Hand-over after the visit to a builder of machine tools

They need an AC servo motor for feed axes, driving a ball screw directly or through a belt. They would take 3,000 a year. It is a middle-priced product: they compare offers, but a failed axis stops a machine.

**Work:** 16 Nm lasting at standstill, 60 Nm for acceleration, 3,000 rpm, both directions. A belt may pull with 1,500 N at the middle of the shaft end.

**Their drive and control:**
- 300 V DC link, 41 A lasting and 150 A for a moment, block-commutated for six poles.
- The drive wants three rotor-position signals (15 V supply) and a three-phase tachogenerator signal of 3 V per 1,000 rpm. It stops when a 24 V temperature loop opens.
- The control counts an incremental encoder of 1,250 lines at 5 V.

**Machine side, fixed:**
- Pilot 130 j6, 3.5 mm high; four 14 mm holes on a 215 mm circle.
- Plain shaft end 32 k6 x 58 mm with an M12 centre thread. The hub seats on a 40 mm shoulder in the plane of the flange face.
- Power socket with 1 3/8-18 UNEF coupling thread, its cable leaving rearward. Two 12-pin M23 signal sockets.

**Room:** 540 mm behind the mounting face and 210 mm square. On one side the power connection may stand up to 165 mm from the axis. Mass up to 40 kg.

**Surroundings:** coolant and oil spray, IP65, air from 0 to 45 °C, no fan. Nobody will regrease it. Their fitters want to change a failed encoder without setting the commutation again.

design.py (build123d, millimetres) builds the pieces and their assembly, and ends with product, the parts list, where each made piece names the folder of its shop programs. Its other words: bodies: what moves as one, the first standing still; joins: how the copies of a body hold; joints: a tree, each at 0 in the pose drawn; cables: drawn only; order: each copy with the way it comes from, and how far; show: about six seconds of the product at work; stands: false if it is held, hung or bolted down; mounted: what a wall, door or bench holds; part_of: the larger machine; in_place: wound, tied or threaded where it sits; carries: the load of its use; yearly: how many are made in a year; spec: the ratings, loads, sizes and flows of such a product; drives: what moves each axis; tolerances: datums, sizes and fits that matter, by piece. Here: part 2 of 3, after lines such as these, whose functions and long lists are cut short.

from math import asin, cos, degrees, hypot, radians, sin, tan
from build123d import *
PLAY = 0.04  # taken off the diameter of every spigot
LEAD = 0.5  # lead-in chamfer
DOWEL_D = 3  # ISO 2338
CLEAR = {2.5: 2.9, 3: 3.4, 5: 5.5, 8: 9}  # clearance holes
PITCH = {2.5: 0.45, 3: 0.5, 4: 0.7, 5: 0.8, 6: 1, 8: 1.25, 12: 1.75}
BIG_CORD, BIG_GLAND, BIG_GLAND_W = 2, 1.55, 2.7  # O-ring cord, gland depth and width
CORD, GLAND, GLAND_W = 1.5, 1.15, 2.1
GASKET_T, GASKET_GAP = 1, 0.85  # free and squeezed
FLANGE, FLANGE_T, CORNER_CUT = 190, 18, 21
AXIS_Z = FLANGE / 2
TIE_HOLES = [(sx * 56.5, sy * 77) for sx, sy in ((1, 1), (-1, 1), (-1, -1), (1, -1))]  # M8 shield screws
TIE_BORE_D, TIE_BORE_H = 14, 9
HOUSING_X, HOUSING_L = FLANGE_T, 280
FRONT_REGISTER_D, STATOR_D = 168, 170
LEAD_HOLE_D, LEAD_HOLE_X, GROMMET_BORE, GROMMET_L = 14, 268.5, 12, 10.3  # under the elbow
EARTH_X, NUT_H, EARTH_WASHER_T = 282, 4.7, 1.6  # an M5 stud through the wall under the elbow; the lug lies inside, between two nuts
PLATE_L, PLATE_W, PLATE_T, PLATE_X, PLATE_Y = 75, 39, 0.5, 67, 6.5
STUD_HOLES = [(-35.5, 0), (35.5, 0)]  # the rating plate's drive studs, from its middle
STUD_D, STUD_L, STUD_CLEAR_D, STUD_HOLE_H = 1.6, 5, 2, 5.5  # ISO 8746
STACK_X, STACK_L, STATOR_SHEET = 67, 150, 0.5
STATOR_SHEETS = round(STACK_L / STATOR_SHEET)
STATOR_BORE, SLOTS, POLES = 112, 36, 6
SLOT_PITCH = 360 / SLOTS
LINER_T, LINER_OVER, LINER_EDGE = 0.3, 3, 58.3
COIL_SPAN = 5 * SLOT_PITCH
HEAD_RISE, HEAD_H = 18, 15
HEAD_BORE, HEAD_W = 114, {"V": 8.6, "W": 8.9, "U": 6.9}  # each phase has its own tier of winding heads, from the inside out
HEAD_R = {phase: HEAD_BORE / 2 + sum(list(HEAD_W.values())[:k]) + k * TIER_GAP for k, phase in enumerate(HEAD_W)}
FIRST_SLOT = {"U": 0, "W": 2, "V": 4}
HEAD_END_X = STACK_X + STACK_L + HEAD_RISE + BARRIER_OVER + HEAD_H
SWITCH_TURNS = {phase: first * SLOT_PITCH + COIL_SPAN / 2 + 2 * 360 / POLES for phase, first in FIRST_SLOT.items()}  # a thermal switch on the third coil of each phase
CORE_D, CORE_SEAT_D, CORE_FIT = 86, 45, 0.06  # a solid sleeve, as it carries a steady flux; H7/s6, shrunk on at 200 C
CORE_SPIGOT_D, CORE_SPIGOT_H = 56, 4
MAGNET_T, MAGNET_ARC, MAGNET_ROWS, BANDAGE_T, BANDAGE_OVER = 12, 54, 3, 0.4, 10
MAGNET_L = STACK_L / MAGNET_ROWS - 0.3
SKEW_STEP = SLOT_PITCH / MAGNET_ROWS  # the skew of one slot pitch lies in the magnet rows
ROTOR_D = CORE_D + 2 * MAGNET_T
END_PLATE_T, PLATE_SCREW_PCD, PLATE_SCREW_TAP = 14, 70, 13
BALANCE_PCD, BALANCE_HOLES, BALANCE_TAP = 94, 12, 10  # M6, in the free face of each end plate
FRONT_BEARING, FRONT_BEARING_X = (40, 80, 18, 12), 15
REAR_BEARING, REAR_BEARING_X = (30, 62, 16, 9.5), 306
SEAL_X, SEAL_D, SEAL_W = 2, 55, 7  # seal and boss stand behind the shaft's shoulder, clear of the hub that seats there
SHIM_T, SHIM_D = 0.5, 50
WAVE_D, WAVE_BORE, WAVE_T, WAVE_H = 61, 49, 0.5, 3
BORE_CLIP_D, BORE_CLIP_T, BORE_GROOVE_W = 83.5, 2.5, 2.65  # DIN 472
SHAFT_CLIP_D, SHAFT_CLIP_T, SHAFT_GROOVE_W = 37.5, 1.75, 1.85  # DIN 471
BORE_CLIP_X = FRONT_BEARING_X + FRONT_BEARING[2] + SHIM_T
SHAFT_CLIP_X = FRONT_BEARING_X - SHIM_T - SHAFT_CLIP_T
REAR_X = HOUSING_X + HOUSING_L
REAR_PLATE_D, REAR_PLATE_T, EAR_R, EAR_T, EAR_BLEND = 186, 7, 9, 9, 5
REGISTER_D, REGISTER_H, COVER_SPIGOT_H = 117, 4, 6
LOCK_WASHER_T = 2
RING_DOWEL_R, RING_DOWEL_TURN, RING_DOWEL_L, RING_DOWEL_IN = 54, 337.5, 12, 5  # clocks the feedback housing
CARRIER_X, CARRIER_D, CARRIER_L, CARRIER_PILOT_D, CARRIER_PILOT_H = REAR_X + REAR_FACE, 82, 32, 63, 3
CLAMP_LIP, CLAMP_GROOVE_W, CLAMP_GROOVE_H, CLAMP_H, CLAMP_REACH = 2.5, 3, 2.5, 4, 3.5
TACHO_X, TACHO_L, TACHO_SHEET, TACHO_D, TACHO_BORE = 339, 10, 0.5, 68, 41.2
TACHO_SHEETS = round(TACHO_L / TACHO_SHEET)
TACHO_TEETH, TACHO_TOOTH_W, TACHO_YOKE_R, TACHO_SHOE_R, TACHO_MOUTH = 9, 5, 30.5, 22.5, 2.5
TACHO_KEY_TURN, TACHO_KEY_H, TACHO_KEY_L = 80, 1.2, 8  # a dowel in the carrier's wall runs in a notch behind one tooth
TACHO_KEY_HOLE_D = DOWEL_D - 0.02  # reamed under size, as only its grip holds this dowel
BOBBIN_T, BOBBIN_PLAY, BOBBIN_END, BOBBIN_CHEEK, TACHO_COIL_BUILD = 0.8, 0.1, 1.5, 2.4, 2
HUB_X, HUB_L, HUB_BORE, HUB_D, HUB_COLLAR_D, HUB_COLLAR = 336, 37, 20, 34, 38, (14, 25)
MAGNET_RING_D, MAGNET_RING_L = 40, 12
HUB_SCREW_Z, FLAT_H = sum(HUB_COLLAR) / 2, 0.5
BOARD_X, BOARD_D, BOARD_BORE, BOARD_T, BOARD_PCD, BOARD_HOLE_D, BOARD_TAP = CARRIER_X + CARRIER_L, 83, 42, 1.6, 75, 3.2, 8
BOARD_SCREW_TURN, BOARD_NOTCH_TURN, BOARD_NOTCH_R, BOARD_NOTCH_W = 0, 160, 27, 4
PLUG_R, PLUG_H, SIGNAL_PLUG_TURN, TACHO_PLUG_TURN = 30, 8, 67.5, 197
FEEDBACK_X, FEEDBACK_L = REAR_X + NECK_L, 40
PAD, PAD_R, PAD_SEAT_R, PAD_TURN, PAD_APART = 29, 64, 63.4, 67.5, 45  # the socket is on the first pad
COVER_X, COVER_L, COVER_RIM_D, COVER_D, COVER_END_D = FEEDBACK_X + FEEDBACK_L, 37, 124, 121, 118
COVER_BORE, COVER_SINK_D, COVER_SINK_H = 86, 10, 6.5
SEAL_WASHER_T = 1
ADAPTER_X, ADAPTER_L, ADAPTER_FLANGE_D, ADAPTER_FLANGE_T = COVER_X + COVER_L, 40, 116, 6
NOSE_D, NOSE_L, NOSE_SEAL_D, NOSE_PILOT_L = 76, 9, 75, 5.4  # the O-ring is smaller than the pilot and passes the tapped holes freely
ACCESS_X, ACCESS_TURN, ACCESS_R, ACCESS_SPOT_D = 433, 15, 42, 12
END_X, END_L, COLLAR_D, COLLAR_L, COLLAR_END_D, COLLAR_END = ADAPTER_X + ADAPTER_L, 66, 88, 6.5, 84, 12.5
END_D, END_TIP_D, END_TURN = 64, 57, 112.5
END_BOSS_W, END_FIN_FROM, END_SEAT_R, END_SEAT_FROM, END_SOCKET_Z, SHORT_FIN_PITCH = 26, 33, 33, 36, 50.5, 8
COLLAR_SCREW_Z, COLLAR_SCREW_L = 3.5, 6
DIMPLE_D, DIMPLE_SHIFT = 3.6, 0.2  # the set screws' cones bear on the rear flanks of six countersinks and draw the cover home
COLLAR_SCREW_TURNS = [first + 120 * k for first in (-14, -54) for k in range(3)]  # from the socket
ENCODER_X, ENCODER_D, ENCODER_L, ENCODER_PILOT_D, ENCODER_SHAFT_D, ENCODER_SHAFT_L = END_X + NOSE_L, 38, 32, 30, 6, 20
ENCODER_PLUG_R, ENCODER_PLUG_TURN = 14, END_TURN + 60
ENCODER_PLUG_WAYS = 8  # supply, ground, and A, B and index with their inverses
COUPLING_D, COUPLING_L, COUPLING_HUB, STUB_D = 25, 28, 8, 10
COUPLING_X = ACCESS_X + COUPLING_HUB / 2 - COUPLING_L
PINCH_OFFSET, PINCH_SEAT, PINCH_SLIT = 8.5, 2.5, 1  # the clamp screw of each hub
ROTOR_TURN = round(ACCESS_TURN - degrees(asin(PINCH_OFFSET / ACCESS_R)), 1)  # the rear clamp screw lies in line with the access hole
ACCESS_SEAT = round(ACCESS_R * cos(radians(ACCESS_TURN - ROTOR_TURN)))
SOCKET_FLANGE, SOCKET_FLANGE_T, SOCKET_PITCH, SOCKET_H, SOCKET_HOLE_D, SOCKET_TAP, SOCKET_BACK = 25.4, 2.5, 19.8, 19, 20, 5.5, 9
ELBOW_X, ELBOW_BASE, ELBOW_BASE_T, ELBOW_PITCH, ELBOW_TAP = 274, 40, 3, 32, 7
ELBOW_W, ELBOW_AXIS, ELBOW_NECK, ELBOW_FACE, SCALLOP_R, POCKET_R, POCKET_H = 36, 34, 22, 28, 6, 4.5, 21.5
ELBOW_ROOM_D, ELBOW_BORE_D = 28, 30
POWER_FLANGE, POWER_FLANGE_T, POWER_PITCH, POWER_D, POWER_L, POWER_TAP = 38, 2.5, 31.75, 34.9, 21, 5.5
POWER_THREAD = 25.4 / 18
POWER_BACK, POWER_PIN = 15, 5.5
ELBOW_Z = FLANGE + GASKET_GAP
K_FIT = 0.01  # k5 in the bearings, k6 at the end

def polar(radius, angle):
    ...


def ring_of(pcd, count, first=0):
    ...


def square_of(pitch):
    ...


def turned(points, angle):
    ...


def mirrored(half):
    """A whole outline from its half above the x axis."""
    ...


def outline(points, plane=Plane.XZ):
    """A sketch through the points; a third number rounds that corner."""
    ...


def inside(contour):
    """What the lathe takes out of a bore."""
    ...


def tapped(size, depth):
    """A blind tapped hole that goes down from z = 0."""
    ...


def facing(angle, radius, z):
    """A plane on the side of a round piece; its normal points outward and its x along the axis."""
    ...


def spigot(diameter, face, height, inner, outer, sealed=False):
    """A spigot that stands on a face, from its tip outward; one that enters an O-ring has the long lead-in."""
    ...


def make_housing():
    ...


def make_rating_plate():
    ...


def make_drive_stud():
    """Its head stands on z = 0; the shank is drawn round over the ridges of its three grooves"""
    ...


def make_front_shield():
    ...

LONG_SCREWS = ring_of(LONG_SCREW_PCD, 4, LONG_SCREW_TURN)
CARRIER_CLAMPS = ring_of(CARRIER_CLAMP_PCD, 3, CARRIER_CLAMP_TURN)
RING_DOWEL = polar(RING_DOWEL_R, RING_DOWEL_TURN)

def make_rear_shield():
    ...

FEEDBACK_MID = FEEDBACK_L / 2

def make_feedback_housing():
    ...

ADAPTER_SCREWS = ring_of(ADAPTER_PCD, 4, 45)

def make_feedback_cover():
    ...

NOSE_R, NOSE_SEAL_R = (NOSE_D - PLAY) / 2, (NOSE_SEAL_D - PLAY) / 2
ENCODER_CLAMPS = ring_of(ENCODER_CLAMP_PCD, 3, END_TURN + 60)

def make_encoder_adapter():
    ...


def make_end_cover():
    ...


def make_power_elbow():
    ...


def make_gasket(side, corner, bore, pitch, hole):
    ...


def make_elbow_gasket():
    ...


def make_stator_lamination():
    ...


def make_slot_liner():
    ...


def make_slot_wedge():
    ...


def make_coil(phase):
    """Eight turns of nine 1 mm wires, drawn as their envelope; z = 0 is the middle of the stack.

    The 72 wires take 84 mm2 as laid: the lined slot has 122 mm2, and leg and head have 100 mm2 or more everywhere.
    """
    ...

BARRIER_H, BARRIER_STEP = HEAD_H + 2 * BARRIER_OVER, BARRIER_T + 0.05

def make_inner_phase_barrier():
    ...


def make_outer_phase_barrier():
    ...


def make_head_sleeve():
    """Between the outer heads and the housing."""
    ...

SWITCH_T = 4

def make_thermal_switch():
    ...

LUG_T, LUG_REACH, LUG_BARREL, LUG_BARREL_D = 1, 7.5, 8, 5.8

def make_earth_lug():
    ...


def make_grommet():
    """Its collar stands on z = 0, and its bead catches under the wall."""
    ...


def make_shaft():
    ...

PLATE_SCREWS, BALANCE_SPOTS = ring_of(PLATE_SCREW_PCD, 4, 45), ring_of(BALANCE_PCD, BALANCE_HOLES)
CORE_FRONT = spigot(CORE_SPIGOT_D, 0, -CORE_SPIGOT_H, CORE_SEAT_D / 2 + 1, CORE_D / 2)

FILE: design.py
CORE_REAR = spigot(CORE_SPIGOT_D, STACK_L, CORE_SPIGOT_H, CORE_SEAT_D / 2, CORE_D / 2)
CORE_BORE = [(CORE_SEAT_D / 2 + 1, -CORE_SPIGOT_H), (CORE_SEAT_D / 2, 1 - CORE_SPIGOT_H), (CORE_SEAT_D / 2, STACK_L + CORE_SPIGOT_H)]


def make_rotor_core():
    """z = 0 is the front of the magnets' seat."""
    with BuildPart() as part:
        revolve(outline(CORE_FRONT + CORE_REAR[::-1] + CORE_BORE[1:2]), Axis.Z)
        with Locations(*[Plane((x, y, z), z_dir=(0, 0, way)) for z, way in ((0, -1), (STACK_L, 1)) for x, y in PLATE_SCREWS]):
            add(tapped(5, PLATE_SCREW_TAP), mode=Mode.SUBTRACT)
    return part.part


END_PLATE_RIM = [(ROTOR_D / 2 - LEAD, END_PLATE_T), (ROTOR_D / 2, END_PLATE_T - LEAD), (ROTOR_D / 2, 0)]
END_PLATE_BORE = [(CORE_SPIGOT_D / 2 + LEAD, 0), (CORE_SPIGOT_D / 2, LEAD), (CORE_SPIGOT_D / 2, END_PLATE_T)]


def make_rotor_end_plate():
    """Its rim carries the bandage's edge; its free face takes the balancing screws, each good for 30 to 55 g mm."""
    with BuildPart() as part:
        revolve(outline(END_PLATE_RIM + END_PLATE_BORE), Axis.Z)
        with Locations(*PLATE_SCREWS):
            Hole(CLEAR[5] / 2)
        with Locations(*[(x, y, END_PLATE_T) for x, y in BALANCE_SPOTS]):
            add(tapped(6, BALANCE_TAP), mode=Mode.SUBTRACT)
    return part.part


def make_bandage():
    return make_ring(ROTOR_D, ROTOR_D + 2 * BANDAGE_T, STACK_L + 2 * BANDAGE_OVER)


def make_magnet():
    with BuildPart() as part:
        revolve(outline([(CORE_D / 2, 0), (ROTOR_D / 2, 0), (ROTOR_D / 2, MAGNET_L), (CORE_D / 2, MAGNET_L)]), Axis.Z, MAGNET_ARC)
    return part.part


# ---------------------------------------------------------------- tachogenerator and Hall board

TACHO_STOP = TACHO_X - CARRIER_X
CARRIER_OUTSIDE = [(CARRIER_D / 2 - LEAD, CARRIER_L), (CARRIER_D / 2, CARRIER_L - LEAD), (CARRIER_D / 2, 0)]
CARRIER_BORE = [(TACHO_D / 2 + LEAD, CARRIER_L), (TACHO_D / 2, CARRIER_L - LEAD), (TACHO_D / 2, TACHO_STOP), (CARRIER_PILOT_D / 2, TACHO_STOP),
                (CARRIER_PILOT_D / 2, LEAD), (CARRIER_PILOT_D / 2 + LEAD, 0)]
BOARD_SCREWS = ring_of(BOARD_PCD, 3, BOARD_SCREW_TURN)


def clamp_groove(diameter):
    r, top = diameter / 2, CLAMP_LIP + CLAMP_GROOVE_W
    return outline([(r - CLAMP_GROOVE_H, CLAMP_LIP), (r + 1, CLAMP_LIP), (r + 1, top), (r - CLAMP_GROOVE_H, top)])


def make_tacho_carrier():
    with BuildPart() as part:
        revolve(outline(CARRIER_OUTSIDE + CARRIER_BORE[::-1]), Axis.Z)
        revolve(clamp_groove(CARRIER_D), Axis.Z, mode=Mode.SUBTRACT)
        with Locations(*[(x, y, CARRIER_L) for x, y in BOARD_SCREWS]):
            add(tapped(3, BOARD_TAP), mode=Mode.SUBTRACT)
        with Locations(facing(TACHO_KEY_TURN, CARRIER_D / 2, TACHO_STOP + TACHO_L / 2)):
            Hole(TACHO_KEY_HOLE_D / 2, 10)
    return part.part


def tacho_slot():
    """The slot on the x axis, between two parallel teeth."""
    flank = turned([(TACHO_SHOE_R, -TACHO_TOOTH_W / 2, 0.5), (TACHO_YOKE_R - 0.3, -TACHO_TOOTH_W / 2, 0.5), (TACHO_YOKE_R - 0.3, -7)], 180 / TACHO_TEETH)
    return mirrored([(TACHO_BORE / 2 - 1, TACHO_MOUTH / 2), (TACHO_SHOE_R - 0.5, TACHO_MOUTH / 2)] + flank)


TACHO_NOTCH = turned(mirrored([(TACHO_D / 2 - TACHO_KEY_H - 0.3, DOWEL_D / 2 + 0.05, 0.3), (TACHO_D / 2 + 0.5, DOWEL_D / 2 + 0.05)]), TACHO_KEY_TURN)


def make_tacho_lamination():
    with BuildPart() as part:
        with BuildSketch():
            Circle((TACHO_D - 2 * PLAY) / 2)
            Circle(TACHO_BORE / 2, mode=Mode.SUBTRACT)
            with PolarLocations(0, TACHO_TEETH, 180 / TACHO_TEETH):
                add(outline(tacho_slot(), Plane.XY), mode=Mode.SUBTRACT)
            add(outline(TACHO_NOTCH, Plane.XY), mode=Mode.SUBTRACT)
        extrude(amount=TACHO_SHEET)
    return part.part


BOBBIN_FROM, BOBBIN_TO, BOBBIN_SIDE = TACHO_SHOE_R + BOBBIN_PLAY, TACHO_YOKE_R - 0.3 - BOBBIN_PLAY, TACHO_TOOTH_W / 2 + BOBBIN_PLAY
BOBBIN_RING_R = CARRIER_PILOT_D / 2 - 0.3
TACHO_COIL_R, TACHO_COIL_L = BOBBIN_FROM + BOBBIN_T, BOBBIN_TO - BOBBIN_FROM - 2 * BOBBIN_T


def make_tacho_bobbin():
    """One of two stars that lie on the ends of the stack and meet in its slots; z = 0 is the stack's end."""
    core, cheek, wound_to = BOBBIN_SIDE + BOBBIN_T, BOBBIN_SIDE + BOBBIN_T + BOBBIN_CHEEK, TACHO_COIL_R + TACHO_COIL_L
    skirt = [(BOBBIN_FROM, BOBBIN_SIDE, 0.5), (BOBBIN_TO, BOBBIN_SIDE, 0.5), (BOBBIN_TO, cheek), (wound_to, cheek), (wound_to, core), (TACHO_COIL_R, core), (TACHO_COIL_R, cheek), (BOBBIN_FROM, cheek)]
    with BuildPart() as saddle:
        extrude(outline([(-core, 0), (core, 0), (core, BOBBIN_END, 1), (-core, BOBBIN_END, 1)], Plane.YZ.offset(TACHO_COIL_R)), amount=TACHO_COIL_L)
        with BuildSketch():
            with Locations((BOBBIN_FROM + BOBBIN_T / 2, 0), (BOBBIN_TO - BOBBIN_T / 2, 0)):
                Rectangle(BOBBIN_T, 2 * cheek)
        extrude(amount=BOBBIN_END + BOBBIN_CHEEK, taper=0.6)
        extrude(outline(skirt, Plane.XY), amount=-TACHO_L / 2, taper=0.6)
        mirror(about=Plane.XZ)
    with BuildPart() as part:
        add(make_ring(2 * (BOBBIN_TO - 0.3), 2 * BOBBIN_RING_R, BOBBIN_END))
        with PolarLocations(0, TACHO_TEETH):
            add(saddle.part)
    return part.part


def make_tacho_coil():
    length, width = TACHO_L + 2 * BOBBIN_END, 2 * (BOBBIN_SIDE + BOBBIN_T)
    with BuildPart() as part:
        with BuildSketch(facing(0, TACHO_COIL_R, TACHO_L / 2)):
            RectangleRounded(length + 2 * TACHO_COIL_BUILD, width + 2 * TACHO_COIL_BUILD, TACHO_COIL_BUILD + 1)
            RectangleRounded(length, width, 1, mode=Mode.SUBTRACT)
        extrude(amount=TACHO_COIL_L)
    return part.part


HUB_R = (HUB_D - 2 * PLAY) / 2
HUB_OUTSIDE = [(HUB_R - LEAD, 0), (HUB_R, LEAD), (HUB_R, HUB_COLLAR[0]), (HUB_COLLAR_D / 2, HUB_COLLAR[0]),
               (HUB_COLLAR_D / 2, HUB_COLLAR[1]), (HUB_R, HUB_COLLAR[1]), (HUB_R, HUB_L - LEAD), (HUB_R - LEAD, HUB_L)]
HUB_INSIDE = [(HUB_BORE / 2 + LEAD, 0), (HUB_BORE / 2, LEAD), (HUB_BORE / 2, HUB_L)]


def make_tacho_hub():
    with BuildPart() as part:
        revolve(outline(HUB_OUTSIDE + HUB_INSIDE[::-1]), Axis.Z)
        with Locations(facing(0, HUB_COLLAR_D / 2, HUB_SCREW_Z)):
            Hole(4 / 2, HUB_COLLAR_D / 2)
    return part.part


def make_hall_board():
    with BuildPart() as part:
        with BuildSketch():
            Circle(BOARD_D / 2)
            Circle(BOARD_BORE / 2, mode=Mode.SUBTRACT)
            with PolarLocations(BOARD_NOTCH_R - 5, 1, BOARD_NOTCH_TURN):
                SlotCenterToCenter(10, BOARD_NOTCH_W, mode=Mode.SUBTRACT)  # way for the tacho's lead
            with Locations(*BOARD_SCREWS):
                Circle(BOARD_HOLE_D / 2, mode=Mode.SUBTRACT)
        extrude(amount=BOARD_T)
    return part.part


def make_board_plug(ways):
    """A keyed header of 2 mm pitch with its plug; the row lies along y."""
    with BuildPart() as part:
        Box(4.5, 2 * ways + 2, 6, align=(Align.CENTER, Align.CENTER, Align.MIN))
        Box(3.5, 2 * ways + 1, PLUG_H, align=(Align.CENTER, Align.CENTER, Align.MIN))
    return part.part


# ---------------------------------------------------------------- bought parts

def make_ring(bore, outside_d, length, edge=0.0):
    with BuildPart() as part:
        with BuildSketch():
            Circle(outside_d / 2)
            Circle(bore / 2, mode=Mode.SUBTRACT)
        extrude(amount=length)
        if edge:
            chamfer(part.edges().filter_by(GeomType.CIRCLE), edge)
    return part.part


def make_inner_ring(bearing):
    """The balls are drawn with the inner ring, and the cage is left out"""
    bore, outside_d, width, ball = bearing
    track = (bore + outside_d) / 4
    with BuildPart() as part:
        add(make_ring(bore, 2 * track - 0.6 * ball, width, 0.6))
        with Locations((0, 0, width / 2)):
            with PolarLocations(track, 8):
                Sphere(ball / 2, rotation=(0, 90, 0))
    return part.part


def make_outer_ring(bearing):
    """With its two seals."""
    bore, outside_d, width, ball = bearing
    track = (bore + outside_d) / 4
    land, lip = track + 0.3 * ball, track - 0.3 * ball + 0.05
    with BuildPart() as part:
        revolve(outline([(outside_d / 2, 0, 0.8), (outside_d / 2, width, 0.8), (land, width), (land, width - 0.6), (lip, width - 0.6), (lip, width - 2), (land, width - 2),
                         (land, 2), (lip, 2), (lip, 0.6), (land, 0.6), (land, 0)]), Axis.Z)
        with Locations((0, 0, width / 2)):
            Torus(track, ball / 2 + 0.02, mode=Mode.SUBTRACT)
    return part.part


def make_o_ring(bore, cord):
    """Drawn as it lies in its gland, stretched by 0.5."""
    with BuildPart() as part:
        Torus((bore + 0.5 + cord) / 2, cord / 2)
    return part.part


def make_shaft_seal():
    """Its open side and sprung lip face the machine's coolant and oil, at z = 0; grease lies between that lip and the dust lip."""
    lip, rim = FRONT_BEARING[0] / 2 - 0.15, SEAL_D / 2 + 0.12
    with BuildPart() as part:
        revolve(outline([(rim - 0.6, SEAL_W), (rim, SEAL_W - 0.6), (rim, 0), (rim - 1.6, 0), (rim - 1.6, SEAL_W - 2), (lip + 2.8, SEAL_W - 2), (lip + 2.8, 1),
                         (lip + 1, 1), (lip, 2), (lip + 1.2, SEAL_W - 2), (lip + 1.2, SEAL_W - 1.2), (lip + 0.1, SEAL_W - 0.4), (lip + 0.5, SEAL_W)]), Axis.Z)
    return part.part


def make_circlip(groove, width, thickness):
    """DIN 471 on a shaft; with a negative width DIN 472 in a bore."""
    r = groove / 2
    eyes = [(r + 0.7 * width, side * (1.5 + 0.7 * abs(width))) for side in (1, -1)]
    with BuildPart() as part:
        with BuildSketch():
            Circle(max(r, r + width))
            Circle(min(r, r + width), mode=Mode.SUBTRACT)
            with Locations(*eyes):
                Circle(0.55 * abs(width))
                Circle(1.2, mode=Mode.SUBTRACT)
            with Locations((r, 0)):
                Rectangle(4 * abs(width), 3, mode=Mode.SUBTRACT)
        extrude(amount=thickness)
    return part.part


def make_wave_spring():
    """Free height 5 mm; it is drawn 0.1 mm into the bearing and into its seat, with its two nested turns as one"""
    sheet, length = 2 * WAVE_T, 28
    swing = (WAVE_H + 0.2 - sheet) / 2
    crest = [(x, WAVE_H / 2 + swing * cos(radians(360 * x / length)) - sheet / 2) for x in (1.75 * k for k in range(-20, 21))]
    with BuildPart() as part:
        with BuildSketch(Plane.XZ):
            with BuildLine():
                under, over = Spline(*crest), Spline(*[(x, z + sheet) for x, z in crest])
                Line(under @ 0, over @ 0)
                Line(under @ 1, over @ 1)
            make_face()
        extrude(amount=35, both=True)
        with Locations((0, 0, -1)):
            add(make_ring(WAVE_BORE, WAVE_D, WAVE_H + 2), mode=Mode.INTERSECT)
    return part.part


HEADS = {2.5: (4.5, 2), 3: (5.5, 2.5), 5: (8.5, 4), 8: (13, 6)}  # ISO 4762 head and key


def make_cap_screw(size, length):
    head, key = HEADS[size]
    with BuildPart() as part:
        revolve(inside([(0.38 * size, -length), (size / 2, 0.12 * size - length), (size / 2, 0), (head / 2, 0), (head / 2, 0.9 * size), (head / 2 - 0.1 * size, size)]), Axis.Z)
        with BuildSketch(Plane.XY.offset(size)):
            RegularPolygon(key / 2, 6, major_radius=False)
        extrude(amount=-0.55 * size, mode=Mode.SUBTRACT)
    return part.part


def make_set_screw(size, length, tip=None):
    """ISO 4026; with the diameter of a cone's tip, ISO 4027."""
    tip = tip or 0.76 * size
    with BuildPart() as part:
        revolve(inside([(tip / 2, -length), (size / 2, (size - tip) / 2 - length), (size / 2, 0)]), Axis.Z)
        with BuildSketch():
            RegularPolygon(size / 4, 6, major_radius=False)
        extrude(amount=-size / 2, mode=Mode.SUBTRACT)
    return part.part


BUTTON_HEADS = {3: (5.7, 1.65, 2), 6: (10.5, 3.3, 4)}  # ISO 7380 head, height and key


def make_button_screw(size, length):
    head, height, key = BUTTON_HEADS[size]
    with BuildPart() as part:
        revolve(inside([(0.4 * size, -length), (size / 2, 0.1 * size - length), (size / 2, 0), (head / 2, 0), (head / 2, 0.15 * height), (0.42 * head, 0.64 * height, size / 2), (0.6 * key, height)]), Axis.Z)
        with BuildSketch(Plane.XY.offset(height)):
            RegularPolygon(key / 2, 6, major_radius=False)
        extrude(amount=-2 * height / 3, mode=Mode.SUBTRACT)
    return part.part


def make_nut():
    """ISO 4032 M5."""
    with BuildPart() as part:
        with BuildSketch():
            RegularPolygon(4, 6, major_radius=False)
            Circle(5 / 2, mode=Mode.SUBTRACT)
        extrude(amount=NUT_H)
    return part.part


def make_dowel(length):
    with BuildPart() as part:
        Cylinder(DOWEL_D / 2, length, align=(Align.CENTER, Align.CENTER, Align.MIN))
        chamfer(part.edges().filter_by(GeomType.CIRCLE), 0.3)
    return part.part


def make_synchro_clamp():
    """Its head bears on the lip of a synchro flange, its foot stands beside it."""
    with BuildPart() as part:
        revolve(outline([(1.6, 0.1), (CLAMP_REACH - 0.3, 0.1), (CLAMP_REACH - 0.3, CLAMP_LIP), (5, CLAMP_LIP), (5, CLAMP_H), (1.6, CLAMP_H)]), Axis.Z)
    return part.part


def make_coupling():
    """Each hub is slit and drawn shut by a screw that stays in it."""
    r, rear = COUPLING_D / 2, COUPLING_L - COUPLING_HUB
    folds = [(radius, COUPLING_HUB + 2 * k + z) for k in range(6) for radius, z in ((7.5, 0), (7.5, 0.5), (11, 0.6), (11, 1.4), (7.5, 1.5))]
    folds = [p for k, p in enumerate(folds) if k == 0 or k % 5]
    with BuildPart() as part:
        revolve(outline([(STUB_D / 2 + LEAD, 0), (r, 0), (r, COUPLING_HUB), *folds, (7.5, rear), (r, rear), (r, COUPLING_L), (ENCODER_SHAFT_D / 2 + LEAD, COUPLING_L),
                         (ENCODER_SHAFT_D / 2, COUPLING_L - LEAD), (ENCODER_SHAFT_D / 2, rear), (7, rear), (7, COUPLING_HUB), (STUB_D / 2, COUPLING_HUB), (STUB_D / 2, LEAD)]), Axis.Z)
        with Locations(*[(0, r / 2 + 1, z) for z in COUPLING_SCREWS]):
            Box(PINCH_SLIT, r, COUPLING_HUB, mode=Mode.SUBTRACT)
        with Locations(*[Plane((r, PINCH_OFFSET, z), z_dir=(1, 0, 0)) for z in COUPLING_SCREWS]):
            CounterBoreHole(3.2 / 2, 5.8 / 2, r - PINCH_SEAT, r)
            Hole(3 / 2, 2 * r)
    return part.part


COUPLING_SCREWS = (COUPLING_HUB / 2, COUPLING_L - COUPLING_HUB / 2)


def make_encoder_body():
    pilot, r = (ENCODER_PILOT_D - PLAY) / 2, ENCODER_D / 2
    with BuildPart() as part:
        revolve(outline([(ENCODER_SHAFT_D / 2 + 0.05, -3), (pilot - LEAD, -3), (pilot, -3 + LEAD), (pilot, 0), (r, 0), (r, ENCODER_L, 1.5), (0, ENCODER_L),
                         (0, 20), (ENCODER_SHAFT_D / 2 + 0.05, 20)]), Axis.Z)
        revolve(clamp_groove(ENCODER_D), Axis.Z, mode=Mode.SUBTRACT)
        with Locations((ENCODER_PLUG_R - 1, 0, ENCODER_L)):
            add(make_board_plug(ENCODER_PLUG_WAYS))
    return part.part


def make_encoder_shaft():
    r = (ENCODER_SHAFT_D - PLAY / 2) / 2
    with BuildPart() as part:
        revolve(inside([(r - LEAD, -ENCODER_SHAFT_L), (r, LEAD - ENCODER_SHAFT_L), (r, 19.9)]), Axis.Z)
    return part.part


SIGNAL_INSERT = [(7, -5), (7, -4), (8.3, -4), (8.3, 9), (7.6, 9), (7.6, 10)]  # held between two lips of the shell
POWER_INSERT = [(10.6, -10), (10.6, 0), (14, 3), (14, 6), (13, 6), (13, 7)]


def coupling_thread(diameter, pitch, start, turns):
    """The contour of a socket's outside thread; its turns are drawn as rings"""
    r, depth = diameter / 2, 0.5 * pitch
    flanks = ((r - depth, 0), (r, 0.4), (r, 0.6))
    return [(radius, start + pitch * (k + along)) for k in range(turns) for radius, along in flanks] + [(r - depth, start + pitch * turns)]


def make_signal_socket():
    with BuildPart() as part:
        with BuildSketch():
            RectangleRounded(SOCKET_FLANGE, SOCKET_FLANGE, 2.8)
            with GridLocations(SOCKET_PITCH, SOCKET_PITCH, 2, 2):
                Circle(2.7 / 2, mode=Mode.SUBTRACT)
        extrude(amount=SOCKET_FLANGE_T)
        revolve(inside([(9.7, -5), (9.7, 1), (11, 1), *coupling_thread(23, 1, SOCKET_H - 9, 9)]), Axis.Z)
        revolve(inside(SIGNAL_INSERT + [(10, 10), (10, SOCKET_H)]), Axis.Z, mode=Mode.SUBTRACT)
    return part.part


SOCKET_SEAL_Z = 13  # the ring that seals on the plug


def make_signal_seal():
    with BuildPart() as part:
        Torus(9.45, 0.8)
    return part.part


def make_signal_insert():
    with BuildPart() as part:
        revolve(inside([(7, -SOCKET_BACK)] + SIGNAL_INSERT[1:]), Axis.Z)
        with BuildSketch(Plane.XY.offset(10)):
            with Locations(*ring_of(12, 9), *ring_of(4.6, 3)):
                Circle(0.5)
        extrude(amount=6.5)
    return part.part


def make_power_socket():
    with BuildPart() as part:
        with BuildSketch():
            RectangleRounded(POWER_FLANGE, POWER_FLANGE, 2)
            with GridLocations(POWER_PITCH, POWER_PITCH, 2, 2):
                Circle(3.2 / 2, mode=Mode.SUBTRACT)
        extrude(amount=POWER_FLANGE_T)
        revolve(inside([(11.7, -10), (11.7, 1), (POWER_D / 2 - POWER_THREAD / 2, 1), *coupling_thread(POWER_D, POWER_THREAD, POWER_L - 10 * POWER_THREAD, 10)]), Axis.Z)
        revolve(inside(POWER_INSERT + [(15, 7), (15, POWER_L)]), Axis.Z, mode=Mode.SUBTRACT)
    return part.part


def make_power_insert():
    with BuildPart() as part:
        revolve(inside(POWER_INSERT), Axis.Z)
        with BuildSketch(Plane.XY.offset(7)):
            with GridLocations(2 * POWER_PIN, 2 * POWER_PIN, 2, 2):
                Circle(1.8)
            with GridLocations(0, 3.5, 1, 2):
                Circle(0.8)
        extrude(amount=12)
        with BuildSketch(Plane.XY.offset(-10)):
            with GridLocations(2 * POWER_PIN, 2 * POWER_PIN, 2, 2):
                Circle(2.5)
            SlotOverall(6, 3, rotation=90)
        extrude(amount=10 - POWER_BACK)
    return part.part


# ---------------------------------------------------------------- places

def at(x, turn=0, across=(0, 0)):
    """The place of a round piece at station x."""
    return Location(Plane.YZ.offset(x).shift_origin((x, 0, AXIS_Z))) * Pos(*across) * Rot(0, 0, turn)


def rotor_at(x, across=(0, 0)):
    return at(x, ROTOR_TURN) * Pos(*across)


def side_at(x, turn, radius):
    """A place on the side of the motor, facing outward."""
    return at(x) * Location(facing(turn, radius, 0))


def point(x, turn, radius):
    y, z = polar(radius, turn)
    return [x, y, AXIS_Z + z]


def outward(turn):
    return [0, *polar(1, turn)]


FLIP = Rot(180, 0, 0)
ELBOW_AT = Pos(ELBOW_X, 0, ELBOW_Z)
POWER_X, POWER_Z = ELBOW_X + ELBOW_FACE + GASKET_GAP, ELBOW_Z + ELBOW_AXIS
POWER_AT = Pos(0, 0, POWER_Z - AXIS_Z) * at(POWER_X)
SOCKET_SEATS = [(FEEDBACK_X + FEEDBACK_MID, PAD_TURN, PAD_SEAT_R + GASKET_GAP), (END_X + END_SOCKET_Z, END_TURN, END_SEAT_R + GASKET_GAP)]
SOCKETS_AT = [side_at(*seat) for seat in SOCKET_SEATS]
CLAMPS_AT = [at(CARRIER_X, 0, p) for p in CARRIER_CLAMPS] + [at(ENCODER_X, 0, p) for p in ENCODER_CLAMPS]
STACK_END_X, STACK_MID_X = STACK_X + STACK_L, STACK_X + STACK_L / 2
EARTH_SEAT_Z = AXIS_Z + STATOR_D / 2 - 0.1  # where the first nut meets the bore
EARTH_SEAT = Pos(EARTH_X, 0, EARTH_SEAT_Z) * FLIP
TIER_R = {phase: HEAD_R[phase] + HEAD_W[phase] / 2 for phase in HEAD_R}
END_PLATES_AT = [rotor_at(STACK_X) * FLIP, rotor_at(STACK_END_X)]
PINCH_AT = [rotor_at(COUPLING_X + z) * Location(Plane((PINCH_SEAT, PINCH_OFFSET, 0), z_dir=(1, 0, 0))) for z in COUPLING_SCREWS]
ACCESS_AT = rotor_at(ACCESS_X) * Location(Plane((ACCESS_SEAT, PINCH_OFFSET, 0), z_dir=(1, 0, 0)))
CONE_TIP_D = 1
COLLAR_SCREW_R = NOSE_R - DIMPLE_D / 2 + DIMPLE_SHIFT + CONE_TIP_D / 2 + COLLAR_SCREW_L
LONG_SCREW_X = COVER_X + COVER_L - COVER_SINK_H

if __name__ == "__main__":
    stator_lamination, tacho_lamination, bobbin = make_stator_lamination(), make_tacho_lamination(), make_tacho_bobbin()
    liner, wedge, magnet, tacho_coil = make_slot_liner(), make_slot_wedge(), make_magnet(), make_tacho_coil()
    coils = {phase: make_coil(phase) for phase in HEAD_R}
    end_plate, clamp = make_rotor_end_plate(), make_synchro_clamp()
    magnet_ring = make_ring(HUB_D, MAGNET_RING_D, MAGNET_RING_L, LEAD)
    signal_socket, signal_insert = make_signal_socket(), make_signal_insert()
    socket_gasket = make_gasket(SOCKET_FLANGE, 2.8, SOCKET_HOLE_D, SOCKET_PITCH, 2.7)
    m3x10, m3x8, m2_5x8 = make_cap_screw(3, 10), make_cap_screw(3, 8), make_cap_screw(2.5, 8)
    barrier_stations = (STACK_X - HEAD_RISE - BARRIER_H, STACK_END_X + HEAD_RISE)
    assembly = Compound(children=[
        at(HOUSING_X) * make_housing(),  # Housing-1
        at(0) * make_front_shield(),  # Front shield-1
        at(REAR_X) * make_rear_shield(),  # Rear shield-1
        at(FEEDBACK_X, PAD_TURN) * make_feedback_housing(),  # Feedback housing-1
        at(COVER_X) * make_feedback_cover(),  # Feedback cover-1
        at(ADAPTER_X) * make_encoder_adapter(),  # Encoder adapter-1
        at(END_X, END_TURN) * make_end_cover(),  # End cover-1
        ELBOW_AT * make_power_elbow(),  # Power elbow-1
        Pos(PLATE_X, PLATE_Y, FLANGE) * make_rating_plate(),  # Rating plate-1
        *[Pos(PLATE_X + x, PLATE_Y + y, FLANGE + PLATE_T) * make_drive_stud() for x, y in STUD_HOLES],  # Drive stud
        *[at(STACK_X + k * STATOR_SHEET) * stator_lamination for k in range(STATOR_SHEETS)],  # Stator lamination
        *[at(STACK_X - LINER_OVER, k * SLOT_PITCH) * liner for k in range(SLOTS)],  # Slot liner
        *[at(STACK_X - LINER_OVER, k * SLOT_PITCH) * wedge for k in range(SLOTS)],  # Slot wedge
        *[at(STACK_MID_X, FIRST_SLOT["U"] * SLOT_PITCH + k * 360 / POLES) * coils["U"] for k in range(POLES)],  # Coil U
        *[at(STACK_MID_X, FIRST_SLOT["V"] * SLOT_PITCH + k * 360 / POLES) * coils["V"] for k in range(POLES)],  # Coil V
        *[at(STACK_MID_X, FIRST_SLOT["W"] * SLOT_PITCH + k * 360 / POLES) * coils["W"] for k in range(POLES)],  # Coil W
        *[at(x) * make_inner_phase_barrier() for x in barrier_stations],  # Inner phase barrier
        *[at(x) * make_outer_phase_barrier() for x in barrier_stations],  # Outer phase barrier
        *[at(x) * make_head_sleeve() for x in barrier_stations],  # Head sleeve
        *[at(HEAD_END_X, turn + 90, polar(TIER_R[phase], turn)) * make_thermal_switch() for phase, turn in SWITCH_TURNS.items()],  # Thermal switch
        rotor_at(0) * make_shaft(),  # Shaft-1
        rotor_at(STACK_X) * make_rotor_core(),  # Rotor core-1
        *[place * end_plate for place in END_PLATES_AT],  # Rotor end plate
        *[place * Pos(x, y, END_PLATE_T) * make_cap_screw(5, 25) for place in END_PLATES_AT for x, y in PLATE_SCREWS],  # End plate screw
        *[place * Pos(x, y, END_PLATE_T) * make_set_screw(6, 8) for place in END_PLATES_AT for x, y in BALANCE_SPOTS[::BALANCE_HOLES // 2]],  # Balancing screw
        *[rotor_at(STACK_X + 0.15 + row * STACK_L / MAGNET_ROWS) * Rot(0, 0, k * 360 / POLES + row * SKEW_STEP) * magnet for row in range(MAGNET_ROWS) for k in range(POLES)],  # Magnet
        rotor_at(STACK_X - BANDAGE_OVER) * make_bandage(),  # Bandage-1
        at(FRONT_BEARING_X) * make_inner_ring(FRONT_BEARING),  # Front bearing inner ring-1
        at(FRONT_BEARING_X) * make_outer_ring(FRONT_BEARING),  # Front bearing outer ring-1
        at(FRONT_BEARING_X - SHIM_T) * make_ring(FRONT_BEARING[0] + 0.1, SHIM_D, SHIM_T),  # Shaft shim-1
        at(SHAFT_CLIP_X) * make_circlip(SHAFT_CLIP_D, 4.4, SHAFT_CLIP_T),  # Shaft circlip-1
        at(BORE_CLIP_X - SHIM_T) * make_ring(70, FRONT_BEARING[1] - 0.1, SHIM_T),  # Bore shim-1
        at(BORE_CLIP_X) * make_circlip(BORE_CLIP_D, -7, BORE_CLIP_T),  # Bore circlip-1
        at(SEAL_X) * make_shaft_seal(),  # Shaft seal-1

        at(REAR_BEARING_X) * make_inner_ring(REAR_BEARING),  # Rear bearing inner ring-1
        at(REAR_BEARING_X) * make_outer_ring(REAR_BEARING),  # Rear bearing outer ring-1
        at(REAR_BEARING_X + REAR_BEARING[2]) * make_wave_spring(),  # Wave spring-1
        at(HOUSING_X + BIG_GLAND_W / 2) * make_o_ring(FRONT_REGISTER_D - 1, BIG_CORD),  # Front O-ring-1
        at(REAR_X - BIG_GLAND_W / 2) * make_o_ring(STATOR_D - 1, BIG_CORD),  # Rear O-ring-1
        *[at(x) * make_o_ring(REGISTER_D - 1, CORD) for x in (FEEDBACK_X + GLAND_W / 2, COVER_X - GLAND_W / 2)],  # Feedback O-ring
        at(ADAPTER_X - GLAND_W / 2) * make_o_ring(COVER_BORE - 1, CORD),  # Adapter O-ring-1
        at(ENCODER_X - GLAND_W / 2) * make_o_ring(NOSE_SEAL_D - 2 * CORD, CORD),  # End cover O-ring-1
        *[at(TIE_BORE_H, 0, p) * FLIP * make_cap_screw(8, 25) for p in TIE_HOLES],  # Front shield screw
        *[at(REAR_X + EAR_T, 0, p) * make_ring(8.1, 12.7, LOCK_WASHER_T) for p in TIE_HOLES],  # Lock washer
        *[at(REAR_X + EAR_T + LOCK_WASHER_T, 0, p) * make_cap_screw(8, 30) for p in TIE_HOLES],  # Rear shield screw
        at(CARRIER_X - RING_DOWEL_IN, 0, RING_DOWEL) * make_dowel(RING_DOWEL_L),  # Ring dowel-1
        Pos(EARTH_X, 0, FLANGE) * make_cap_screw(5, 25),  # Earth screw-1
        EARTH_SEAT * Pos(0, 0, NUT_H) * Rot(0, 0, -90) * make_earth_lug(),  # Earth lug-1
        EARTH_SEAT * Pos(0, 0, NUT_H + LUG_T) * make_ring(5.1, 8.8, EARTH_WASHER_T),  # Earth washer-1
        *[EARTH_SEAT * Pos(0, 0, z) * make_nut() for z in (0, NUT_H + LUG_T + EARTH_WASHER_T)],  # Earth nut
        Pos(LEAD_HOLE_X, 0, FLANGE) * make_grommet(),  # Lead grommet-1
        Pos(ELBOW_X, 0, (FLANGE + ELBOW_Z - GASKET_T) / 2) * make_elbow_gasket(),  # Elbow gasket-1
        *[ELBOW_AT * Pos(x, y, ELBOW_BASE_T) * m3x10 for x, y in square_of(ELBOW_PITCH)],  # Elbow screw
        POWER_AT * Pos(0, 0, -(GASKET_GAP + GASKET_T) / 2) * make_gasket(POWER_FLANGE, 2, ELBOW_BORE_D, POWER_PITCH, 3.2),  # Power socket gasket-1
        POWER_AT * make_power_socket(),  # Power socket-1
        POWER_AT * make_power_insert(),  # Power socket insert-1
        *[POWER_AT * Pos(x, y, POWER_FLANGE_T) * make_button_screw(3, 8) for x, y in square_of(POWER_PITCH)],  # Power socket screw
        rotor_at(HUB_X) * make_tacho_hub(),  # Tacho hub-1
        *[rotor_at(HUB_X + z) * magnet_ring for z in (HUB_COLLAR[0] - MAGNET_RING_L, HUB_COLLAR[1])],  # Magnet ring
        side_at(HUB_X + HUB_SCREW_Z, ROTOR_TURN, HUB_BORE / 2 - FLAT_H + 8) * make_set_screw(4, 8),  # Hub set screw-1
        at(CARRIER_X) * make_tacho_carrier(),  # Tacho carrier-1
        *[at(TACHO_X + k * TACHO_SHEET) * tacho_lamination for k in range(TACHO_SHEETS)],  # Tacho lamination
        side_at(TACHO_X + TACHO_L / 2, TACHO_KEY_TURN, TACHO_D / 2 - TACHO_KEY_H) * make_dowel(TACHO_KEY_L),  # Tacho dowel-1
        *[place * bobbin for place in (at(TACHO_X) * FLIP, at(TACHO_X + TACHO_L))],  # Tacho bobbin
        *[at(TACHO_X, k * 360 / TACHO_TEETH) * tacho_coil for k in range(TACHO_TEETH)],  # Tacho coil
        at(BOARD_X) * make_hall_board(),  # Hall board-1
        at(BOARD_X + BOARD_T, SIGNAL_PLUG_TURN) * Pos(PLUG_R, 0) * make_board_plug(9),  # Signal plug-1
        at(BOARD_X + BOARD_T, TACHO_PLUG_TURN) * Pos(PLUG_R, 0) * make_board_plug(4),  # Tacho plug-1
        *[at(BOARD_X + BOARD_T, 0, p) * m3x8 for p in BOARD_SCREWS],  # Board screw
        *[place * clamp for place in CLAMPS_AT],  # Synchro clamp
        *[place * Pos(0, 0, CLAMP_H) * m3x10 for place in CLAMPS_AT],  # Clamp screw
        *[place * Pos(0, 0, -(GASKET_GAP + GASKET_T) / 2) * socket_gasket for place in SOCKETS_AT],  # Signal socket gasket
        *[place * signal_socket for place in SOCKETS_AT],  # Signal socket
        *[place * signal_insert for place in SOCKETS_AT],  # Signal socket insert
        *[place * Pos(0, 0, SOCKET_SEAL_Z) * make_signal_seal() for place in SOCKETS_AT],  # Signal socket seal
        *[place * Pos(x, y, SOCKET_FLANGE_T) * m2_5x8 for place in SOCKETS_AT for x, y in square_of(SOCKET_PITCH)],  # Signal socket screw
        *[at(LONG_SCREW_X, 0, p) * make_ring(5.2, 8.9, SEAL_WASHER_T) for p in LONG_SCREWS],  # Cover sealing washer
        *[at(LONG_SCREW_X + SEAL_WASHER_T, 0, p) * make_cap_screw(5, 80) for p in LONG_SCREWS],  # Cover screw
        *[at(ADAPTER_X + ADAPTER_FLANGE_T, 0, p) * make_cap_screw(5, 16) for p in ADAPTER_SCREWS],  # Adapter screw
        rotor_at(COUPLING_X) * make_coupling(),  # Coupling-1
        *[place * m3x8 for place in PINCH_AT],  # Coupling screw
        at(ENCODER_X, ENCODER_PLUG_TURN) * make_encoder_body(),  # Encoder body-1
        rotor_at(ENCODER_X) * make_encoder_shaft(),  # Encoder shaft-1
        ACCESS_AT * make_ring(6.2, 9.9, SEAL_WASHER_T),  # Plug sealing washer-1
        ACCESS_AT * Pos(0, 0, SEAL_WASHER_T) * make_button_screw(6, 8),  # Access plug-1
        *[side_at(END_X + COLLAR_SCREW_Z, END_TURN + turn, COLLAR_SCREW_R) * make_set_screw(4, COLLAR_SCREW_L, CONE_TIP_D) for turn in COLLAR_SCREW_TURNS],  # Collar set screw
    ])


# ---------------------------------------------------------------- product

def copies(name, count, first=1):
    return [f"{name}-{k}" for k in range(first, first + count)]


def made(name, material, finish, **more):
    return {name: {"folder": name.lower().replace(" ", "_"), "material": material, "finish": finish, **more}}


def bought(what, material, finish, **more):
    return {"bought": what, "material": material, "finish": finish, **more}


def o_ring(bore, cord):
    return bought(f"O-ring {bore:g} x {cord:g} FKM 75", "rubber FKM", "black rubber")


def fit(diameter, z, size):
    return {"at": [diameter / 2, 0, z], "size": size}


def k_fit(diameter, z, lower, upper):
    """ISO 286 limits of a seat that is drawn K_FIT over its nominal size."""
    return fit(diameter + K_FIT, z, [round(limit - K_FIT, 3) for limit in (lower, upper)])


def put(names, way, travel):
    return {"put": [names] if isinstance(names, str) else names, "from": way, "travel": travel}


def one_by_one(names, way, travel):
    return [put(name, way, travel) for name in names]


def lead(diameter, finish, *way):
    return {"d": diameter, "finish": finish, "through": [["frame", list(place), list(heading)] for place, heading in way]}


FRONT, REAR, UP, DOWN = [-1, 0, 0], [1, 0, 0], [0, 0, 1], [0, 0, -1]
CUP_X = POWER_X - POWER_BACK
DROP_ALONG, DROP_ACROSS = 2.1, 2.85  # the four power leads in the grommet; the two switch leads lie between them


def power_lead(diameter, finish, pin, drop, *loop):
    """From a contact of the power socket down the elbow and through the grommet, at drop from its middle, into a loop behind the winding.

    The loop's points are (station, across, above the axis, heading). It lets the socket come 40 mm out for wiring; the earth lead has most slack.
    """
    x, y, z = LEAD_HOLE_X + drop[0], drop[1], POWER_Z + pin[1]
    way = [([CUP_X, pin[0], z], FRONT), ([x, y, z - (CUP_X - x)], DOWN), ([x, y, FLANGE - GROMMET_L - 2], DOWN)]
    return lead(diameter, finish, *way, *[([station, across, AXIS_Z + above], Vector(heading).normalized()) for station, across, above, heading in loop])


def on_head(phase, turn):
    return point(HEAD_END_X, turn, TIER_R[phase])


def into_head(phase, turn):
    return HEAD_END_X, *polar(TIER_R[phase], turn), FRONT


def into_switch(phase, side):
    return HEAD_END_X + SWITCH_T, *polar(TIER_R[phase], SWITCH_TURNS[phase] + 2.5 * side), FRONT


def link(start, end, diameter=3, finish="#b5702a rubber"):
    """A sleeved loop of wire behind the rear heads."""
    middle, across = (Vector(start) + Vector(end)) / 2, Vector(end) - Vector(start)
    return lead(diameter, finish, (start, REAR), (middle + Vector(REAR) * across.length / 2, across.normalized()), (end, FRONT))


def switch_link(first, second):
    ends = [into_switch(first, 1), into_switch(second, -1)]
    return link(*[[x, y, AXIS_Z + z] for x, y, z, _ in ends], 1.5, "white rubber")


def series_links(phase):
    """From the second coil, which takes the supply, round to the first, which ends in the star point."""
    gaps = [FIRST_SLOT[phase] * SLOT_PITCH + COIL_SPAN + SLOT_PITCH / 2 + k * 360 / POLES for k in range(1, POLES)]
    return [link(on_head(phase, gap - SLOT_PITCH), on_head(phase, gap + SLOT_PITCH)) for gap in gaps]


def tacho_link(first, last, level):
    """The winding wire on its way from one tacho coil to another, behind the coils."""
    pitch, x, way = 360 / TACHO_TEETH, TACHO_COIL_X + 2 + 0.7 * level, 1 if last > first else -1
    turns = [first * pitch + 5 * way, *((k + way / 2) * pitch for k in range(first, last, way)), last * pitch - 5 * way]
    return lead(0.5, "#b5702a rubber", (point(TACHO_COIL_X, first * pitch, BOARD_NOTCH_R), REAR), *[(point(x, turn, BOARD_NOTCH_R), outward(turn + 90 * way)) for turn in turns],
                (point(TACHO_COIL_X, last * pitch, BOARD_NOTCH_R), FRONT))


def encoder_lead(diameter, finish, aside):
    """From the encoder's plug to its socket, in a loop that lets the end cover come 70 off."""
    top, (x, turn, radius) = ENCODER_X + ENCODER_L + PLUG_H, SOCKET_SEATS[1]
    loop = [(point(top + rise, ENCODER_PLUG_TURN + angle, ENCODER_PLUG_R + aside), outward(ENCODER_PLUG_TURN + angle + 90))
            for angle, rise in ((45, 10), (100, 10), (150, 8), (200, 5), (250, 2.5))]
    return lead(diameter, finish, (point(top, ENCODER_PLUG_TURN - 6 * aside, ENCODER_PLUG_R - 1), REAR), *loop, (point(x + aside, turn, radius - SOCKET_BACK), outward(turn)))


PAINT = "#474a4c paint"
STATOR_STACK, TACHO_STACK = copies("Stator lamination", STATOR_SHEETS), copies("Tacho lamination", TACHO_SHEETS)
LINERS, WEDGES, MAGNETS, TACHO_COILS = copies("Slot liner", SLOTS), copies("Slot wedge", SLOTS), copies("Magnet", POLES * MAGNET_ROWS), copies("Tacho coil", TACHO_TEETH)
COILS = {phase: copies(f"Coil {phase}", POLES) for phase in HEAD_R}
FRONT_RINGS = ["Front bearing inner ring-1", "Front bearing outer ring-1"]
REAR_RINGS = ["Rear bearing inner ring-1", "Rear bearing outer ring-1"]
WINDING_WIRE = "enamelled copper wire 1.0 mm, class H, 8 turns of 9 in hand, wound in place and varnished"
BEARING_GRADE = "clearance C3, FKM seals, polyurea grease for 150 C"
FRONT_BEARING_NAME, REAR_BEARING_NAME = f"ball bearing 6208-2RS, 40 x 80 x 18, {BEARING_GRADE}", f"ball bearing 6206-2RS, 30 x 62 x 16, {BEARING_GRADE}"
POWER_SOCKET_NAME = "motor power connector, 1 3/8-18 UNEF, narrow flange 38 with holes 31.75 apart, crimp contacts, 4 pins 46 A and 2 pins 13 A, earth pin bonded to the shell, 500 V, IP65"
SIGNAL_SOCKET_NAME = "flanged signal connector M23 x 1, 12 pins, IP65"
ENCODER_NAME = f"incremental encoder, 38 mm synchro flange, 6 mm shaft, 1250 lines, RS-422, 5 V 0.1 A, rated for 100 C, keyed plug of {ENCODER_PLUG_WAYS} ways on its back"
LUG_END = (EARTH_X, LUG_REACH + LUG_BARREL, EARTH_SEAT_Z - AXIS_Z - NUT_H - LUG_BARREL_D / 2 - 0.2, [0, -1, 0])
BARRIERS = {"Inner phase barrier": "V", "Outer phase barrier": "W", "Head sleeve": "U"}
PLUG_TOP_X, TACHO_COIL_X = BOARD_X + BOARD_T + PLUG_H, TACHO_X + TACHO_L + BOBBIN_END + TACHO_COIL_BUILD


def socket_steps(number):
    way = outward(SOCKET_SEATS[number - 1][1])
    return [put(f"Signal socket gasket-{number}", way, 10), put([f"Signal socket-{number}", f"Signal socket insert-{number}", f"Signal socket seal-{number}"], way, 20),
            put(copies("Signal socket screw", 4, 4 * number - 3), way, 30)]


def clamp_steps(first, turn):
    return [put(f"Synchro clamp-{first + k}", outward(turn + 120 * k), 20) for k in range(3)] + [put(copies("Clamp screw", 3, first), REAR, 45)]


product = {
    "name": "AC servo motor, frame 112 B, 16 Nm, 3000 rpm, with tachogenerator and encoder",
    "yearly": 3000,
    "pieces": {
        **made("Housing", "aluminium 6063-T6", PAINT),
        **made("Front shield", "aluminium A356", PAINT),
        **made("Rear shield", "aluminium A380", PAINT),
        **made("Feedback housing", "aluminium A380", PAINT),
        **made("Feedback cover", "aluminium A380", PAINT),
        **made("Encoder adapter", "aluminium A380", PAINT),
        **made("End cover", "aluminium A380", PAINT),
        **made("Power elbow", "aluminium A380", PAINT),
        **made("Rating plate", "aluminium 5052-H32", "#232a33 paint"),
        **made("Stator lamination", "electrical steel M400-50A", "steel"),
        **made("Slot liner", "aramid-polyimide laminate", "white plastic", flexible=True),
        **made("Slot wedge", "aramid-polyimide laminate", "white plastic", flexible=True),
        **made("Inner phase barrier", "aramid-polyimide laminate", "white plastic", flexible=True),
        **made("Outer phase barrier", "aramid-polyimide laminate", "white plastic", flexible=True),
        **made("Head sleeve", "aramid-polyimide laminate", "white plastic", flexible=True),
        **made("Shaft", "steel C45", "steel"),
        **made("Rotor core", "structural steel S355", "steel"),
        **made("Rotor end plate", "aluminium 6061-T6", "aluminium"),
        **made("Tacho hub", "free-cutting steel 11SMnPb30", "blackened steel"),
        **made("Tacho carrier", "aluminium 6061-T6", "aluminium"),
        **made("Tacho lamination", "electrical steel M400-50A", "steel"),
        **made("Tacho bobbin", "PA6-GF30", "black plastic"),
        **made("Hall board", "FR4", "green plastic"),
        **made("Elbow gasket", "rubber FKM", "black rubber"),
        **{f"Coil {phase}": bought(WINDING_WIRE, "copper", "copper", grams=280) for phase in HEAD_R},
        "Tacho coil": bought("enamelled copper wire 0.16 mm, 220 turns, wound in place and varnished", "copper", "copper", grams=2),
        "Thermal switch": bought("bimetal thermal switch, opens at 145 C, 250 V 2.5 A, insulated", "PBT-GF30", "white plastic", grams=2),
        "Magnet": bought("ferrite arc magnet Y40, 0.44 T, 340 kA/m, R55 x R43 x 49.7, 54 degrees", "ferrite", "#2b2b2d plastic", grams=135),
        "Magnet ring": bought("isotropic ferrite ring magnet 40 x 34 x 12, 0.22 T, six poles", "ferrite", "#2b2b2d plastic", grams=20),
        "Bandage": bought("glass banding tape in epoxy, 0.4 mm, wound in place", "FR4", "#c9bd7a plastic", grams=45),  # hoop-wound glass in epoxy
        "End plate screw": {"bought": "ISO4762 M5x25"},
        "Balancing screw": {"bought": "ISO4026 M6x8"},  # the balancing machine gives their number and holes, for G 2.5; two a side are drawn
        "Shaft circlip": bought("circlip DIN 471 40 x 1.75", "spring steel", "blackened steel", flexible=True),
        "Bore circlip": bought("circlip DIN 472 80 x 2.5", "spring steel", "blackened steel", flexible=True),
        "Shaft shim": bought("shim washer DIN 988 40 x 50 x 0.5", "spring steel", "steel"),
        "Bore shim": bought("shim washer 70 x 80 x 0.5", "spring steel", "steel"),
        "Front bearing inner ring": bought(FRONT_BEARING_NAME, "bearing steel 100Cr6", "steel", grams=140),
        "Front bearing outer ring": bought(FRONT_BEARING_NAME, "bearing steel 100Cr6", "steel", grams=240),
        "Rear bearing inner ring": bought(REAR_BEARING_NAME, "bearing steel 100Cr6", "steel", grams=70),
        "Rear bearing outer ring": bought(REAR_BEARING_NAME, "bearing steel 100Cr6", "steel", grams=130),
        "Wave spring": bought(f"nested wave spring for a 62 mm bore, {WAVE_D} x {WAVE_BORE} x {WAVE_T}, two turns of four waves, free height 5, 300 N fitted", "spring steel", "blackened steel", flexible=True),
        "Shaft seal": bought(f"radial shaft seal DIN 3760 AS {FRONT_BEARING[0]} x {SEAL_D} x {SEAL_W}", "rubber FKM", "#5a3a2a rubber"),
        "Front O-ring": o_ring(FRONT_REGISTER_D - 1, BIG_CORD),
        "Rear O-ring": o_ring(STATOR_D - 1, BIG_CORD),
        "Feedback O-ring": o_ring(REGISTER_D - 1, CORD),
        "Adapter O-ring": o_ring(COVER_BORE - 1, CORD),
        "End cover O-ring": o_ring(NOSE_SEAL_D - 2 * CORD, CORD),
        "Front shield screw": {"bought": "ISO4762 M8x25", "finish": "blackened steel"},
        "Rear shield screw": {"bought": "ISO4762 M8x30", "finish": PAINT},
        "Lock washer": bought("lock washer DIN 7980 M8", "spring steel", PAINT),
        "Earth lug": bought("crimp ring terminal 6 mm2, M5", "copper", "tin"),
        "Earth washer": bought("lock washer DIN 7980 M5", "spring steel", "zinc steel"),
        "Earth screw": {"bought": "ISO4762 M5x25", "finish": "zinc steel"},  # the housing is masked under the elbow and inside, and stays bare
        "Earth nut": {"bought": "ISO4032 M5"},
        "Ring dowel": {"bought": f"ISO2338 {DOWEL_D}x{RING_DOWEL_L}"},
        "Tacho dowel": {"bought": f"ISO2338 {DOWEL_D}x{TACHO_KEY_L}"},
        "Lead grommet": bought("sleeve grommet for a 14 mm hole, bore 12", "silicone", "black rubber"),
        "Elbow screw": {"bought": "ISO4762 M3x10", "finish": PAINT},
        "Power socket": bought(POWER_SOCKET_NAME, "aluminium 6061-T6", "#a39f88 paint", grams=35),
        "Power socket insert": bought(POWER_SOCKET_NAME, "PBT-GF30 V0", "black plastic", grams=35),
        "Power socket gasket": bought("connector flange gasket 38 x 38 x 1", "rubber FKM", "black rubber"),
        "Power socket screw": {"bought": "ISO7380 M3x8", "finish": PAINT},
        "Signal socket": bought(SIGNAL_SOCKET_NAME, "brass C360", "nickel", grams=35),
        "Signal socket insert": bought(SIGNAL_SOCKET_NAME, "PBT-GF30 V0", "#8f6a38 plastic", grams=8),
        "Signal socket seal": bought(SIGNAL_SOCKET_NAME, "rubber FKM", "#6f9a55 rubber"),
        "Signal socket gasket": bought("connector flange gasket 25.4 x 25.4 x 1", "rubber FKM", "black rubber"),
        "Signal socket screw": {"bought": "ISO4762 M2.5x8", "finish": PAINT},
        "Hub set screw": {"bought": "ISO4026 M4x8"},
        "Signal plug": bought("JST PH header with keyed plug, 9 ways", "PA6", "white plastic", grams=1),
        "Tacho plug": bought("JST PH header with keyed plug, 4 ways", "PA6", "white plastic", grams=0.5),
        "Board screw": {"bought": "ISO4762 M3x8"},
        "Synchro clamp": bought("synchro flange clamp washer M3", "stainless steel 303", "stainless steel"),
        "Clamp screw": {"bought": "ISO4762 M3x10"},
        "Cover sealing washer": bought("sealing washer DIN 7603 A 5 x 9 x 1", "copper", "copper"),
        "Cover screw": {"bought": "ISO4762 M5x80"},
        "Adapter screw": {"bought": "ISO4762 M5x16", "finish": PAINT},
        "Coupling": bought("bellows coupling with clamp hubs 25 x 28, bores 10 and 6", "stainless steel 304", "stainless steel", grams=25, threads=[
            {"male": False, "d": 3, "pitch": PITCH[3], "from": [-PINCH_SLIT / 2, PINCH_OFFSET, z], "to": [-7.5, PINCH_OFFSET, z]} for z in COUPLING_SCREWS]),
        "Coupling screw": {"bought": "ISO4762 M3x8"},
        "Encoder body": bought(ENCODER_NAME, "aluminium 6061-T6", "aluminium", grams=90),
        "Encoder shaft": bought(ENCODER_NAME, "stainless steel 303", "stainless steel", grams=10),
        "Plug sealing washer": bought("sealing washer DIN 7603 A 6 x 10 x 1", "copper", "copper"),
        "Access plug": {"bought": "ISO7380 M6x8", "finish": PAINT},
        "Drive stud": bought(f"round-head grooved drive stud ISO 8746 {STUD_D} x {STUD_L}", "steel C10C", "blackened steel"),
        "Collar set screw": bought(f"cone-point set screw ISO 4027 M4 x {COLLAR_SCREW_L}", "bolt steel 23MnB4", "blackened steel", threads=[
            {"male": True, "d": 4, "pitch": PITCH[4], "from": [0, 0, 0], "to": [0, 0, (4 - CONE_TIP_D) / 2 - COLLAR_SCREW_L]}]),
    },
    "bodies": {
        "frame": ["Housing-1"],
        "rotor": ["Shaft-1", "Rotor core-1", *copies("Rotor end plate", 2), *copies("End plate screw", 8), *copies("Balancing screw", 4), *MAGNETS, "Bandage-1",
                  "Shaft circlip-1", "Shaft shim-1", FRONT_RINGS[0], REAR_RINGS[0], "Tacho hub-1", *copies("Magnet ring", 2),
                  "Hub set screw-1", "Coupling-1", *copies("Coupling screw", 2), "Encoder shaft-1"],
    },
